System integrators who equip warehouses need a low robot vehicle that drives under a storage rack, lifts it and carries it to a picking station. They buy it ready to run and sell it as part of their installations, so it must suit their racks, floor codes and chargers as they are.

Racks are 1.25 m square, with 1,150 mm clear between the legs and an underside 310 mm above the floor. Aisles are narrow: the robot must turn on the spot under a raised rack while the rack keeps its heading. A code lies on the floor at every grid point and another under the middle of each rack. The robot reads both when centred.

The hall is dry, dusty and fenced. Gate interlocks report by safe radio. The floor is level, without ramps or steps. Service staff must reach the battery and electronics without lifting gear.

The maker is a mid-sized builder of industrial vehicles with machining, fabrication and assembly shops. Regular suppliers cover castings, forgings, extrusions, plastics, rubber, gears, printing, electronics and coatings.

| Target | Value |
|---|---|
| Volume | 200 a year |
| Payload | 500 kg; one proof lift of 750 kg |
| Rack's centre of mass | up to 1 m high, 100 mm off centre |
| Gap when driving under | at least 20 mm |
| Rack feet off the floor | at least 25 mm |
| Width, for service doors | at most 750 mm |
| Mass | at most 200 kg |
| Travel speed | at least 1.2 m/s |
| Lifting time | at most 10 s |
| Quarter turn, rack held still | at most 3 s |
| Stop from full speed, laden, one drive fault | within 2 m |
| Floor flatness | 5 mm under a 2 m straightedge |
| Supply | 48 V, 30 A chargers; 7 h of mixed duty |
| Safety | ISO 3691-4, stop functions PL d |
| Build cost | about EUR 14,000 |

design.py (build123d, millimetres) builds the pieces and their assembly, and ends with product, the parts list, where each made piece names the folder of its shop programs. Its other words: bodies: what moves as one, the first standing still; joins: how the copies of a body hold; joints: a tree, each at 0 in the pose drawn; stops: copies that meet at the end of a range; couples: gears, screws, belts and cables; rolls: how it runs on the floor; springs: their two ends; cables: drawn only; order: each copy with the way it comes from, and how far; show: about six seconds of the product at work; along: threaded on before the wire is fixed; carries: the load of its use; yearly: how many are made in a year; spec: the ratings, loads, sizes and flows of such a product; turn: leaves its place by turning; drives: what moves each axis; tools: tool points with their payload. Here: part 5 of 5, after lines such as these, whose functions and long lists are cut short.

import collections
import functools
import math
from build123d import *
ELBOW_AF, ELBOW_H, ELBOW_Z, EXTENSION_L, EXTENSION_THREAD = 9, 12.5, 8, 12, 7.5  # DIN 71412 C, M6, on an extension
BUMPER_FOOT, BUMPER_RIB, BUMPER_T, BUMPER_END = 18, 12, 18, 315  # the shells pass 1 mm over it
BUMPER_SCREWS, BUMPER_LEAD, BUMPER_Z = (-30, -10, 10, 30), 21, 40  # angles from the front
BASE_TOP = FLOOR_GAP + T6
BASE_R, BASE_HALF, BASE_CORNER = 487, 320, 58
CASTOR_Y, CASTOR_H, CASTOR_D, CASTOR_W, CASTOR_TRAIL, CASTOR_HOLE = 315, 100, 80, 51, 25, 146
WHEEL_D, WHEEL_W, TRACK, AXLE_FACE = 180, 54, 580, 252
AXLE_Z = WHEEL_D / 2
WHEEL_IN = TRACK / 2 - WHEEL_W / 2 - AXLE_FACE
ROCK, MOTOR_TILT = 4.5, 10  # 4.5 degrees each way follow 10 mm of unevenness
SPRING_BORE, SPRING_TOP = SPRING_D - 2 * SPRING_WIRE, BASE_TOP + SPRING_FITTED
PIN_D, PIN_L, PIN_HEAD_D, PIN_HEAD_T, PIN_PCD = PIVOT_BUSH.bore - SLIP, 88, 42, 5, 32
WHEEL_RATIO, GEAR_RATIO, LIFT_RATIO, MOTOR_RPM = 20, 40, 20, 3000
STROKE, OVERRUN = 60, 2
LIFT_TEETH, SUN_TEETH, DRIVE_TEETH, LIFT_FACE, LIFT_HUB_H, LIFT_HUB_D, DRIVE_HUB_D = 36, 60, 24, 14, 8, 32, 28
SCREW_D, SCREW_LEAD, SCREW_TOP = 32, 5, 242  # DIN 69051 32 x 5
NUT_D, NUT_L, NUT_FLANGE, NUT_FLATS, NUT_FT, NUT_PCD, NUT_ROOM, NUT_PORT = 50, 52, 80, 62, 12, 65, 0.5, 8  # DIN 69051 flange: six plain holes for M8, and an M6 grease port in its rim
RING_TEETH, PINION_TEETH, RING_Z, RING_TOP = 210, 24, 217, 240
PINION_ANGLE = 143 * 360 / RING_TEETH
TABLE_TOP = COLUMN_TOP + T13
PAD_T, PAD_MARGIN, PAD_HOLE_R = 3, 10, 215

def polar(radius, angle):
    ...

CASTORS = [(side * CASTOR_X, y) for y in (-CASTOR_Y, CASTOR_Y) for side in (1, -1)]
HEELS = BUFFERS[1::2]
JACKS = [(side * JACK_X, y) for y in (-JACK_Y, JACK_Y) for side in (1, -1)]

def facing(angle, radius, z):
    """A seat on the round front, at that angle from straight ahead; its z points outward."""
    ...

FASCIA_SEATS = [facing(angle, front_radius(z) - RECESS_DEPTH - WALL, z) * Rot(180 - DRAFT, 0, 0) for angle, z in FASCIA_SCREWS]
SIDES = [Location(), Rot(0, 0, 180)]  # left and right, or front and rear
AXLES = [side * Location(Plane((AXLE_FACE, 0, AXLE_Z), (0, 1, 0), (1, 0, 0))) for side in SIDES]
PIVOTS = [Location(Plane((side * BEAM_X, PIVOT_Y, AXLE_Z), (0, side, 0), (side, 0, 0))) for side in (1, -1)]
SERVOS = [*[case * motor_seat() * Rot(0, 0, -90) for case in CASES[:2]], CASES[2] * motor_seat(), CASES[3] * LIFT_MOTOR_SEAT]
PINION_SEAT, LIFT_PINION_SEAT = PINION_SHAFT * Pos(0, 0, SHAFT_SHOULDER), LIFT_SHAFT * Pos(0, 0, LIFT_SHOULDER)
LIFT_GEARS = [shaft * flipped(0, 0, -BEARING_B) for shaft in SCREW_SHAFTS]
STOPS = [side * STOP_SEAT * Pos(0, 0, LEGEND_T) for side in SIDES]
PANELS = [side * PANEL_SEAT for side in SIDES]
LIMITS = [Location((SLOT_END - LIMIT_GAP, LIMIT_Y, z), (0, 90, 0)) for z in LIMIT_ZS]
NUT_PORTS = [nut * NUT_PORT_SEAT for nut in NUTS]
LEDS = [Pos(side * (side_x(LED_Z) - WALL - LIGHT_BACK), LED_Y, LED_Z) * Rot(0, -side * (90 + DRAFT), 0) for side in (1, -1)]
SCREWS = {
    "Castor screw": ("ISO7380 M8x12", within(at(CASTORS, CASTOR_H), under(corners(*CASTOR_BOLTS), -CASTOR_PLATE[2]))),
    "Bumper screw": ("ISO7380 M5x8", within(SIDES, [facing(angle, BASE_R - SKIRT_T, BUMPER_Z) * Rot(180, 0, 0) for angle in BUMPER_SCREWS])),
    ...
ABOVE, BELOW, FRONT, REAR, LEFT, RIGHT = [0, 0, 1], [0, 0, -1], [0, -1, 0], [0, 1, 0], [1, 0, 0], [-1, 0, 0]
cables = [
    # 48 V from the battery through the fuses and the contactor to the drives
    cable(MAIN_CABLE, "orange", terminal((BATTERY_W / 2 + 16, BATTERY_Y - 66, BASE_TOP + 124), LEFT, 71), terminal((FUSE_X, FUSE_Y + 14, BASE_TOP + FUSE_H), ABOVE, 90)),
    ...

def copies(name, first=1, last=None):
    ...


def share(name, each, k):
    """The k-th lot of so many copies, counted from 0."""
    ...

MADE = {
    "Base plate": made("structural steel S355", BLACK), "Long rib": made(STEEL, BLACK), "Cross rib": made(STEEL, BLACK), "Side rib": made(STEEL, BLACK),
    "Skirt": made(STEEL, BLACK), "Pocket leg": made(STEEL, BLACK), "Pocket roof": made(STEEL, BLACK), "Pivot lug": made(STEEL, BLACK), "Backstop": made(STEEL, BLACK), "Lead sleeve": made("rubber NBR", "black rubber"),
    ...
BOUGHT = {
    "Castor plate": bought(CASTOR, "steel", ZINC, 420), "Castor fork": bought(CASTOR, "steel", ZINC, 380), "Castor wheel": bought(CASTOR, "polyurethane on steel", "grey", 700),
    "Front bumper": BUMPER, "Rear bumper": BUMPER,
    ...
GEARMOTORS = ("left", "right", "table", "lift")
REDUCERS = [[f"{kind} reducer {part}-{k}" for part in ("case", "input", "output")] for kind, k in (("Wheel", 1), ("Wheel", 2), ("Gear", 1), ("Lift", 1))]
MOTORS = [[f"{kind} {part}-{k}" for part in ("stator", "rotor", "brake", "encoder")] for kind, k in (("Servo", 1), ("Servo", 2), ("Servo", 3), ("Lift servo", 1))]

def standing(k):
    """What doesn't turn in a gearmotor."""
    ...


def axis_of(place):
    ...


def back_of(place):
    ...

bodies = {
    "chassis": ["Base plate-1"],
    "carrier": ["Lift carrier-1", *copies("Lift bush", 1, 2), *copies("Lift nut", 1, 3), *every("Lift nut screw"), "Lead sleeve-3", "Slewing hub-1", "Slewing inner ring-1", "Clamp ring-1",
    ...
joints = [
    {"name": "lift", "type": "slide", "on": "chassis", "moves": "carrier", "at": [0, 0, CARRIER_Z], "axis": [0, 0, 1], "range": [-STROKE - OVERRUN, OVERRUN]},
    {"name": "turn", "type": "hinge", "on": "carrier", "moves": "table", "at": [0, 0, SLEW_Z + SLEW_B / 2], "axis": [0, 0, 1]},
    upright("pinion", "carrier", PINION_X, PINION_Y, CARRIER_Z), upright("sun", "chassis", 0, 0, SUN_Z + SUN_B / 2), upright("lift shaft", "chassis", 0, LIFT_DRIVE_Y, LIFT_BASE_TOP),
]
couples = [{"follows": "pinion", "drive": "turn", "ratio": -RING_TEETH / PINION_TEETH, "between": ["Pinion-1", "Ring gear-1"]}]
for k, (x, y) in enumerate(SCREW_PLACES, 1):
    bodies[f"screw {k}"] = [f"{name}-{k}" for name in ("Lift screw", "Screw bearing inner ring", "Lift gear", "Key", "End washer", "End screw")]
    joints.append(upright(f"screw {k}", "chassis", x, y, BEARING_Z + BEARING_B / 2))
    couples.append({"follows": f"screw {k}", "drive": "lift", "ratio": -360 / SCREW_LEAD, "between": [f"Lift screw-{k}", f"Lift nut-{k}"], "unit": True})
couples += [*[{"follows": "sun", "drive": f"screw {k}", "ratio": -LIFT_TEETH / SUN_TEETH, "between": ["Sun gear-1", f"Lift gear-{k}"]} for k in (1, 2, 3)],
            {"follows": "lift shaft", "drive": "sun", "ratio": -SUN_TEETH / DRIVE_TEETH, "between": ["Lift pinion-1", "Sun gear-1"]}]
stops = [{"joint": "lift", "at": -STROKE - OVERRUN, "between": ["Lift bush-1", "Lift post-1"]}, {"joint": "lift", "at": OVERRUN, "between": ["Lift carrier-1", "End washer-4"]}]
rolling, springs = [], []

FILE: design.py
for k, side in enumerate(GEARMOTORS[:2]):
    bodies[f"{side} module"] = [*[f"{name}-{k + 1}" for name in ("Wheel carrier", "Heel plate", "Pivot boss", "Preload screw", "Lock nut", "Spring plunger")],
                                *share("Pivot bush", 2, k), *share("Wheel reducer screw", 4, k), *standing(k)]
    bodies[f"{side} wheel"] = [REDUCERS[k][2], *[f"{name}-{k + 1}" for name in ("Wheel hub", "Tyre", "Hub cap", "Reflector")], *share("Wheel screw", 6, k), *share("Hub cap screw", 4, k)]
    joints += [{"name": f"{side} suspension", "type": "hinge", "on": "chassis", "moves": f"{side} module", "at": list(PIVOTS[k].position), "axis": [1, 0, 0], "range": [-ROCK, ROCK], "holds_by": "load"},  # the floor sets it
               {"name": f"{side} wheel", "type": "hinge", "on": f"{side} module", "moves": f"{side} wheel", "at": list((AXLES[k] * Pos(0, 0, WHEEL_IN + WHEEL_W / 2)).position), "axis": [1, 0, 0]}]
    stops += [{"joint": f"{side} suspension", "at": end, "between": [f"{piece}-{k + 1}", buffer]} for end, piece, buffer in zip((ROCK, -ROCK), ("Wheel carrier", "Spring plunger"), share("Rocker buffer", 2, k))]
    springs.append({"copy": f"Suspension spring-{k + 1}", "from": ["chassis", [*HEELS[k], BASE_TOP]], "to": [f"{side} module", [*HEELS[k], SPRING_TOP]]})
    rolling.append([f"{side} wheel", f"Tyre-{k + 1}"])
for k, (name, on, output, ratio) in enumerate(zip(GEARMOTORS, ("left module", "right module", "carrier", "chassis"), ("left wheel", "right wheel", "pinion", "lift shaft"), (WHEEL_RATIO, -WHEEL_RATIO, GEAR_RATIO, -LIFT_RATIO))):
    bodies[f"{name} rotor"] = [MOTORS[k][1], REDUCERS[k][1]]
    joints.append({"name": f"{name} rotor", "type": "hinge", "on": on, "moves": f"{name} rotor", "at": list(SERVOS[k].position), "axis": axis_of(SERVOS[k])})
    couples.append({"follows": f"{name} rotor", "drive": output, "ratio": ratio, "between": REDUCERS[k][1:], "unit": True})
for k, (x, y) in enumerate(CASTORS, 1):
    bodies[f"castor fork {k}"], bodies[f"castor wheel {k}"] = [f"Castor fork-{k}"], [f"Castor wheel-{k}"]
    joints += [{"name": f"castor swivel {k}", "type": "hinge", "on": "chassis", "moves": f"castor fork {k}", "at": [x, y, CASTOR_H - 12], "axis": [0, 0, 1]},
               {"name": f"castor roll {k}", "type": "hinge", "on": f"castor fork {k}", "moves": f"castor wheel {k}", "at": [x, y + CASTOR_TRAIL, CASTOR_D / 2], "axis": [1, 0, 0]}]
    rolling.append([f"castor roll {k}", f"Castor wheel-{k}"])

# Chassis, arms and column are MIG welded, and machined after welding. The ribs' ends are welded all round, and the ribs round the lift's gears are sealed with a full seam; other fillets are stitched.
# The inner pocket legs are welded to the long ribs at their ends only, which leaves the ribs' tops clear for the tray.
CHASSIS_BARS = [copies(name, 1, count) for name, count in (("Long rib", 2), ("Cross rib", 3), ("Side rib", 4), ("Skirt", 2), ("Pocket leg", 8), ("Pivot lug", 4), ("Backstop", 4), ("Contact bracket", 1), ("Contact gusset", 2))]
joins = [
    *[[bar, "Base plate-1", "weld"] for bars in CHASSIS_BARS for bar in bars],
    *[[cross, rib, "weld"] for cross in copies("Cross rib", 1, 3) for rib in copies("Long rib", 1, 2)],
    *[[f"Side rib-{k + 1}", bar, "weld"] for k in range(4) for bar in (f"Long rib-{k % 2 + 1}", f"Skirt-{k // 2 + 1}")],
    *[[f"Pivot lug-{k + 1}", f"Side rib-{k % 2 + 3}", "weld"] for k in range(4)],
    *[[f"Pocket leg-{first + k}", f"Long rib-{k}", "weld"] for first in (1, 5) for k in (1, 2)],
    *[[f"Pocket roof-{k + 1}", leg, "weld"] for k in range(4) for leg in share("Pocket leg", 2, k)],
    *[[gusset, "Contact bracket-1", "weld"] for gusset in copies("Contact gusset", 1, 2)], ["Clamp lug-1", "Pocket roof-1", "weld"],
    *[[f"{piece}-{k}", f"Wheel carrier-{k}", "weld"] for piece in ("Pivot boss", "Heel plate") for k in (1, 2)],
    ["Column shell-1", "Column foot-1", "weld"], ["Column head-1", "Column shell-1", "weld"],
    *[[bush, f"Pivot boss-{k + 1}", "press"] for k in (0, 1) for bush in share("Pivot bush", 2, k)],
    *[[f"Lead sleeve-{k}", seat, "press"] for k, seat in enumerate(("Skirt-1", "Skirt-2", "Lift carrier-1"), 1)],
    *[[f"Lift bush-{k}", "Lift carrier-1", "press"] for k in (1, 2)],
    *[[f"Screw bearing inner ring-{k}", f"Lift screw-{k}", "press"] for k in (1, 2, 3)],
    ["Sight tube-1", "Lift base-1", "press"], ["Sun bearing inner ring-1", "Sight tube-1", "press"], ["Sun bearing outer ring-1", "Sun gear-1", "press"], ["Slewing outer ring-1", "Ring gear-1", "press"],
    *[[f"Dowel-{k}", seat, "press"] for k, seat in enumerate(("Long rib-1", "Long rib-2", "Lift carrier-1", "Lift carrier-1", "Ring gear-1"), 1)],
    *[[f"Insert-{k}", seat, "press"] for k, seat in enumerate(("Arch trim-1", "Arch trim-1", "Arch trim-2", "Arch trim-2"), 1)],  # knurled, and melted in hot
    ["Table pad-1", "Table-1", "glue"], ["Left lens-1", "Rear shell-1", "glue"], ["Right lens-1", "Rear shell-1", "glue"], ["Light bar-1", "Left lens-1", "glue"], ["Light bar-2", "Right lens-1", "glue"],
    *[[f"{piece}-{k}", seat, "glue"] for k in (1, 2) for piece, seat in (("Reflector", f"Hub cap-{k}"), ("Battery pad", "Battery strap-1"), ("Cable duct", "Base plate-1"))],
    *[[cushion, seat, "glue"] for k, seat in enumerate(("Cross rib-3", "Contact bracket-1")) for cushion in share("Battery cushion", 2, k)],
    *[["Epoxy bed-1", rib, "glue"] for rib in copies("Long rib", 1, 2) + copies("Cross rib", 1, 2)],
]


def put(what, way=ABOVE, travel=60):
    return {"put": [what] if isinstance(what, str) else what, "from": way, "travel": travel}


def group(name, first, *steps):
    return {"group": name, "steps": [{"put": [first] if isinstance(first, str) else first}, *steps]}


def drive_in(job, first=1, last=None):
    """Drives these screws, each along its own axis."""
    ways = {}
    for k, place in list(enumerate(SCREWS[job][1], 1))[first - 1:last]:
        ways.setdefault(tuple(v + 0.0 for v in axis_of(place)), []).append(f"{job}-{k}")
    return [put(names, list(way), int(SCREWS[job][0].split("x")[1]) + 2) for way, names in ways.items()]


def drive_lot(job, each, k):
    return drive_in(job, k * each + 1, (k + 1) * each)


def gearmotor(k):
    return group(f"{GEARMOTORS[k]} gearmotor", REDUCERS[k], put(MOTORS[k], back_of(SERVOS[k]), 35), *drive_lot("Servo screw", 4, k))


def castor(k):
    return [put([f"Castor {part}-{k + 1}" for part in ("plate", "fork", "wheel")], BELOW, 110), *drive_lot("Castor screw", 4, k)]


def drive_module(k):
    side, out, back, n = GEARMOTORS[k], axis_of(AXLES[k]), back_of(AXLES[k]), k + 1
    return [gearmotor(k),
            group(f"{side} module", f"Wheel carrier-{n}", put(f"Pivot boss-{n}", out), put(f"Heel plate-{n}"), put(f"Pivot bush-{2 * n - 1}", out, 20), put(f"Pivot bush-{2 * n}", back, 20),
                  put(f"@{side} gearmotor", back, 40), *drive_lot("Wheel reducer screw", 4, k),
                  put([f"Wheel hub-{n}", f"Tyre-{n}"], out), *drive_lot("Wheel screw", 6, k), put(f"Hub cap-{n}", out, 40), *drive_lot("Hub cap screw", 4, k), put(f"Reflector-{n}", out, 10)),
            put(f"Suspension spring-{n}"), put(f"Spring plunger-{n}"),
            put(f"@{side} module", ABOVE, 190), put(share("Pivot shim", 2, k)), put(f"Pivot pin-{n}", out, PIN_L + 5), *drive_lot("Pivot screw", 2, k),
            group(f"{side} preload", f"Preload screw-{n}", put(f"Lock nut-{n}", BELOW)), put(f"@{side} preload")]


def ball_screw(k):
    n, inward = k + 1, axis_of(NUT_PORTS[k])
    return group(f"ball screw {n}", [f"Lift screw-{n}", f"Lift nut-{n}"], put(f"Nut plate-{n}", ABOVE, 70), *drive_lot("Nut flange screw", 6, k),
                 put(f"Nipple extension-{n}", inward, 10), put(f"Angled nipple-{n}", inward, 10))


def fascia_steps(k, panel):
    end, n = ("front", "rear")[k], k + 1
    out = axis_of(STOPS[k])
    return group(f"{end} fascia", f"Fascia-{n}", put(f"Stop legend-{n}", out, 30), put([f"Stop button body-{n}", f"Stop button head-{n}"], out, 45), put(f"Stop button nut-{n}", back_of(STOPS[k]), 15),
                 put(f"Stop button contacts-{n}", back_of(STOPS[k]), 15), put(panel, axis_of(PANELS[k]), 45), *drive_lot("Panel screw", 2, k))


def fascia_screws(k):
    return [put(f"Fascia screw-{len(FASCIA_SEATS) * k + n}", axis_of(SIDES[k] * seat), 12) for n, seat in enumerate(FASCIA_SEATS, 1)]


def lay_key(key, seat):
    """Along the shaft, and then sideways into its seat."""
    return {"put": [key], "path": [[round(v, 3) for v in move] for move in (6 * seat.x_axis.direction, 45 * seat.z_axis.direction)]}


order = [
    {"put": ["Base plate-1"]},
    *[put(bars) for bars in CHASSIS_BARS], put(copies("Pocket roof", 1, 4)), put("Clamp lug-1"),
    *[put(f"Lead sleeve-{k}", back_of(side * facing(BUMPER_LEAD, BASE_R, BUMPER_Z)), 20) for k, side in enumerate(SIDES, 1)],
    put("Front bumper-1", FRONT, 200), put("Rear bumper-1", REAR, 200), *drive_in("Bumper screw"),
    # What is screwed on from below goes on while the chassis is bare.
    *[step for k in range(4) for step in castor(k)], put(copies("Cover post", 1, 8) + copies("Deck post", 1, 6), ABOVE, 100), *drive_in("Post screw"),
    put([*copies("Rocker buffer", 1, 4), *copies("Shell socket", 1, 4), "Fuse block-1", *copies("Cable duct", 1, 2), "Tube gasket-1", *copies("Dowel", 1, 2), *copies("Tray stud", 1, 2)]), *drive_in("Socket screw"),
    put("Cable saddle-2", REAR, 20), *drive_in("Saddle screw", 2, 2),
    *drive_module(0), *drive_module(1),

    gearmotor(3), *[ball_screw(k) for k in range(3)],
    group("sun", "Sun gear-1", put(["Sun bearing inner ring-1", "Sun bearing outer ring-1"], BELOW, 15)),
    group("sight tube", "Sight tube-1", put("@sun", ABOVE, 70), put("Floor window-1", BELOW, 10), *drive_lot("Window screw", 4, 0)),
    group("cameras", "Camera bracket-1", put(copies("Camera", 1, 2), REAR), *drive_in("Camera screw"), put(copies("Camera plug", 1, 2), REAR, 10)),
    group("lift", "Lift base-1", put("@lift gearmotor"), *drive_in("Lift reducer screw"), put("@sight tube", BELOW), put(copies("Thrust housing", 1, 3)),
          *[put([f"Screw bearing {ring} ring-{k}" for ring in ("inner", "outer")], ABOVE, 30) for k in (1, 2, 3)], put(copies("Bearing cap", 1, 3)), *drive_in("Housing screw"),
          put(copies("Lift post", 1, 2)), *drive_in("Lift post screw"), *drive_in("Levelling screw"), put("Grease nipple-1"), put("@cameras", ABOVE, 160), put("Limit bracket-1"), *drive_in("Bracket screw"),
          put(copies("Limit sensor", 1, 2), axis_of(LIMITS[0]), 30), put(copies("Sensor nut", 3, 4), axis_of(LIMITS[0]), 25), put(copies("Sensor nut", 5, 6), back_of(LIMITS[0]), 22),
          *[put(f"@ball screw {k}") for k in (1, 2, 3)], *[lay_key(f"Key-{k}", gear) for k, gear in enumerate(LIFT_GEARS, 1)], lay_key("Lift pinion key-1", LIFT_PINION_SEAT),
          put([*copies("Lift gear", 1, 3), "Lift pinion-1"], BELOW, 40), put([*copies("End washer", 1, 3), "Penny washer-1"], BELOW, 20), *drive_in("End screw", 1, 3), *drive_in("Lift pinion screw")),
    {"put": ["Epoxy bed-1"], "in_place": "poured"}, put("@lift", ABOVE, 200), *drive_in("Lift base screw"),

    gearmotor(2),
    group("home sensor", "Home bracket-1", put("Home sensor-1"), put("Sensor nut-1", ABOVE, 30), put("Sensor nut-2", BELOW, 25), put(["Sensor plug-1", "Plug nut-1"], BELOW, 10)),
    group("slewing ring", "Ring gear-1", put(["Slewing inner ring-1", "Slewing balls-1", "Slewing outer ring-1"], ABOVE, 25), put("Dowel-5", ABOVE, 20)),
    group("carrier", "Lift carrier-1", put(copies("Lift bush", 1, 2), BELOW, 20), put("@table gearmotor", BELOW, 70), *drive_in("Gear reducer screw"),
          put("Cable hanger-1", BELOW), *drive_in("Hanger screw"), put("Cable saddle-1", FRONT, 20), *drive_in("Saddle screw", 1, 1), put("Saddle nut-1", REAR, 10),
          put("Lead sleeve-3", BELOW, 20), put("Home post-1"), *drive_in("Home post screw"), put("@home sensor"), *drive_in("Home bracket screw"), put(copies("Dowel", 3, 4), ABOVE, 20), put("Slewing hub-1", ABOVE, 140),
          lay_key("Pinion key-1", PINION_SEAT), put("@slewing ring", ABOVE, 130), put("Clamp ring-1"), *drive_in("Slewing hub screw"), put("Pinion-1", ABOVE, 50), put("End washer-6", ABOVE, 20), *drive_in("Pinion screw"),
          put("Gear guard-1", [*polar(1, PINION_ANGLE), 0], 90), *drive_in("Guard screw")),
    put("@carrier", ABOVE, 160), *drive_in("Lift nut screw"), put(copies("End washer", 4, 5), ABOVE, 40), *drive_in("End screw", 4, 5),

    put(copies("Servo drive", 1, 2), ABOVE, 100), *drive_in("Drive screw"),
    put(["Charging block-1", "Plus contact-1", "Minus contact-1"], REAR), *drive_in("Contact screw"), put(copies("Battery cushion", 1, 2), REAR, 10), put(copies("Battery cushion", 3, 4), FRONT, 10),
    group("shelf", "Electronics shelf-1", put("Computer-1"), *drive_in("Unit screw", 13, 14), put(copies("Board standoff", 1, 4), ABOVE, 12), put("Control board-1"), *drive_in("Board screw")),
    group("tray", "Electronics tray-1", put(["Safety controller-1", "Contactor-1", "Converter-1", "Scanner-1", *copies("Shelf standoff", 1, 4)]), *drive_in("Unit screw", 1, 12),
          put("Slot liner-1", ABOVE, 100), *drive_in("Liner screw"), put("@shelf"), *drive_in("Shelf screw")),

    put("Deck-1", ABOVE, 160), *drive_in("Deck screw"),
    *[step for k in (0, 1) for step in (group(f"{GEARMOTORS[k]} arch", f"Arch trim-{k + 1}", put(share("Insert", 2, k), BELOW, 12)), put(f"@{GEARMOTORS[k]} arch", axis_of(AXLES[k]), 70))], *drive_in("Arch screw"),
    # The tray goes in and out under the fitted deck: after its two screws it is drawn off its studs, lifted over the skirt and pulled forward.
    {"put": ["@tray"], "path": [[0, -11, 0], [0, 0, 8], [0, -240, 0]]}, *drive_in("Tray screw"),
    # The battery goes in and out past the fitted deck, with the table turned across.
    group("strap", "Battery strap-1", put(copies("Battery pad", 1, 2), BELOW, 20)), put("Battery-1", ABOVE, 150), put("@strap", ABOVE, 130), *drive_in("Strap screw"),
    fascia_steps(0, "Display-1"), fascia_steps(1, "Main switch-1"),
    group("front shell", "Front shell-1", put("@front fascia", FRONT, 90), *fascia_screws(0)),
    group("rear shell", "Rear shell-1", put("Left lens-1", BELOW, 40), put("Right lens-1", BELOW, 40), put("Light bar-1", axis_of(LEDS[0]), 10), put("Light bar-2", axis_of(LEDS[1]), 10),
          put("@rear fascia", REAR, 90), *fascia_screws(1)),
    # For service a shell slides out the same way, after four screws and two plugs.
    *[{"put": [f"Shell plug-{k}"], "path": [[0, 0, 10], [math.copysign(70, x), 0, 0]]} for k, (x, y) in enumerate(JACKS, 1)],
    put("@front shell", FRONT, 430), put("@rear shell", REAR, 430), *drive_in("Front shell screw"), *drive_in("Rear shell screw"),
    group("column", "Column foot-1", put("Column shell-1"), put("Column head-1")),
    put("@column", ABOVE, 100), *drive_in("Column screw"),
    group("table", "Table-1", *drive_in("Home flag"), put("Table window-1", ABOVE, 10), *drive_lot("Window screw", 4, 1), put("Table pad-1", ABOVE, 10)),
    put("@table"), *drive_in("Table screw"),
]

PAYLOAD, EFFICIENCY = 500, 0.92
WHEEL_TORQUE = 1.27 * WHEEL_RATIO * EFFICIENCY
TABLE_RATIO, SCREW_RATIO = GEAR_RATIO * RING_TEETH / PINION_TEETH, LIFT_RATIO * LIFT_TEETH / DRIVE_TEETH
product = {
    "name": "Under-rack lifting AGV, 500 kg",
    "yearly": 200,
    "pieces": {**{name: {"folder": name.lower().replace(" ", "_"), **entry} for name, entry in MADE.items()}, **BOUGHT},
    "bodies": bodies,
    "joins": joins,
    "joints": joints,
    "stops": stops,
    "couples": couples,
    "springs": springs,
    "rolls": {"along": FRONT, "wheels": rolling},
    "drives": [
        *[{"joint": f"{GEARMOTORS[k]} wheel", "by": MOTORS[k][:2], "rated": round(WHEEL_TORQUE), "peak": round(3 * WHEEL_TORQUE), "speed": 6 * MOTOR_RPM / WHEEL_RATIO, "brake": True} for k in (0, 1)],
        {"joint": "turn", "by": MOTORS[2][:2], "rated": round(1.27 * TABLE_RATIO * EFFICIENCY * 0.95), "peak": 780, "speed": round(6 * MOTOR_RPM / TABLE_RATIO), "brake": True},
        # 16.6 N m at the three screws would give 18.8 kN; the drive limits the current to what the stops are sized for.
        # The rated load asks 5.5 kN wherever it stands on the table, and 0.15 N m of the brake to hold it.
        {"joint": "lift", "by": MOTORS[3][:2], "rated": 10000, "peak": 15000, "speed": round(MOTOR_RPM / SCREW_RATIO * SCREW_LEAD / 60, 1), "brake": True},
    ],
    "tools": [{"on": "Table-1", "at": [0, 0, TABLE_TOP + PAD_T], "payload_kg": PAYLOAD}],
    "carries": [{"on": ["Table pad-1"], "newtons": 9.81 * PAYLOAD}],
    # Supply rails
    #   48 V: the battery gives 60 A at most to the fuse block; the full load is 30 A. The main switch works the battery's own switch by its remote input, so that no heavy cable goes to a shell.
    #   The charging contacts go to the battery's charging socket, 30 A, which its protection board keeps dead until it meets a charger; a portable one wakes a flat robot.
    #   48 V for the drives: 30 A slow fuse, contactor, and a cable to each drive. The left one runs the left wheel and the table, the right one the right wheel and the lift.
    #   24 V: 5 A fuse and converter, 5 A, with leads to the safety controller (2.5 A with brakes, contactor and scanner), the computer (1.2 A) and the board (0.7 A, 2 A fuse). 5 V and 3.3 V are made on the board.
    # Each servo has a power cable (three phases and the brake) and an encoder cable to its drive. CAN joins the board to the drives, the computer, the safety controller and the battery, which reports charge and heat.
    # Stops, PL d
    #   The robot works in a fenced zone (a confined zone of ISO 3691-4). The gates' interlocks reach the safety controller as a safe message by radio and CAN; without it a gate counts as open.
    #   Both buttons, both bumpers and the scanner go to the safety controller on two tested channels each. It has a cable to each drive for torque off, the brakes' 24 V and the encoder signals.
    #   The robot gathers speed at 0.4 m/s2. On a stop the motors brake at 1.2 m/s2, or at 0.6 backward, where it goes 0.3 m/s at most.
    #   The controller watches that ramp (SS1-r). At its end, or within 0.1 s of the speed leaving it, it takes away the torque and the brakes' supply, drops the contactor and reads its mirror contact back.
    #   From 1.4 m/s the laden robot stops in 1.1 m. If the motors fail it needs 0.25 m to respond, 0.21 until the spring brakes hold, and 1.27 on them when worn by a tenth.
    #   With the scanner's tolerance and setback that is 1.9 m; its field is then 2.2 m long.
    #   It starts again only when the reset button is pressed and let go. The key switch opens the wheels' brakes for pushing, at a standstill only, and while it is held.
    # The limit sensors and the home sensor go to the board's inputs, the light bars to its output. Cameras, display and the scanner's data go to the computer.
    # Each cable holds its return. The ties along the runs, most plugs, and the service loops of the shells' and the tray's leads are left out
    "cables": cables,
    "order": order,
    "show": [
        {"move": {"lift": -STROKE}, "seconds": 1.2},
        {"move": {"roll": 400}, "seconds": 1.3},
        {"move": {"lift": 0}, "seconds": 1.2},
        {"move": {"turn": 180}, "seconds": 1.6},
        {"move": {"roll": 0}, "seconds": 1.3},
    ],
    "spec": {"grams": 170000, "size": [2 * (BASE_HALF + BUMPER_T), 2 * (BASE_R + BUMPER_T), TABLE_TOP + PAD_T], "volts": 48, "run_hours": 7,
             "flows": [{"of": "grease", "in": list((seat * Pos(0, 0, EXTENSION_L + ELBOW_Z - 2)).position), "out": list((seat * Pos(0, 0, (SCREW_D - NUT_FLATS) / 2 + 2)).position), "bore": 2} for seat in NUT_PORTS],
             "loads": [{"on": "Charging block-1", "newtons": round(2 * 3 * WHEEL_TORQUE / (AXLE_Z / 1000)), "way": FRONT}]},  # docking at the wheels' peak torque
}
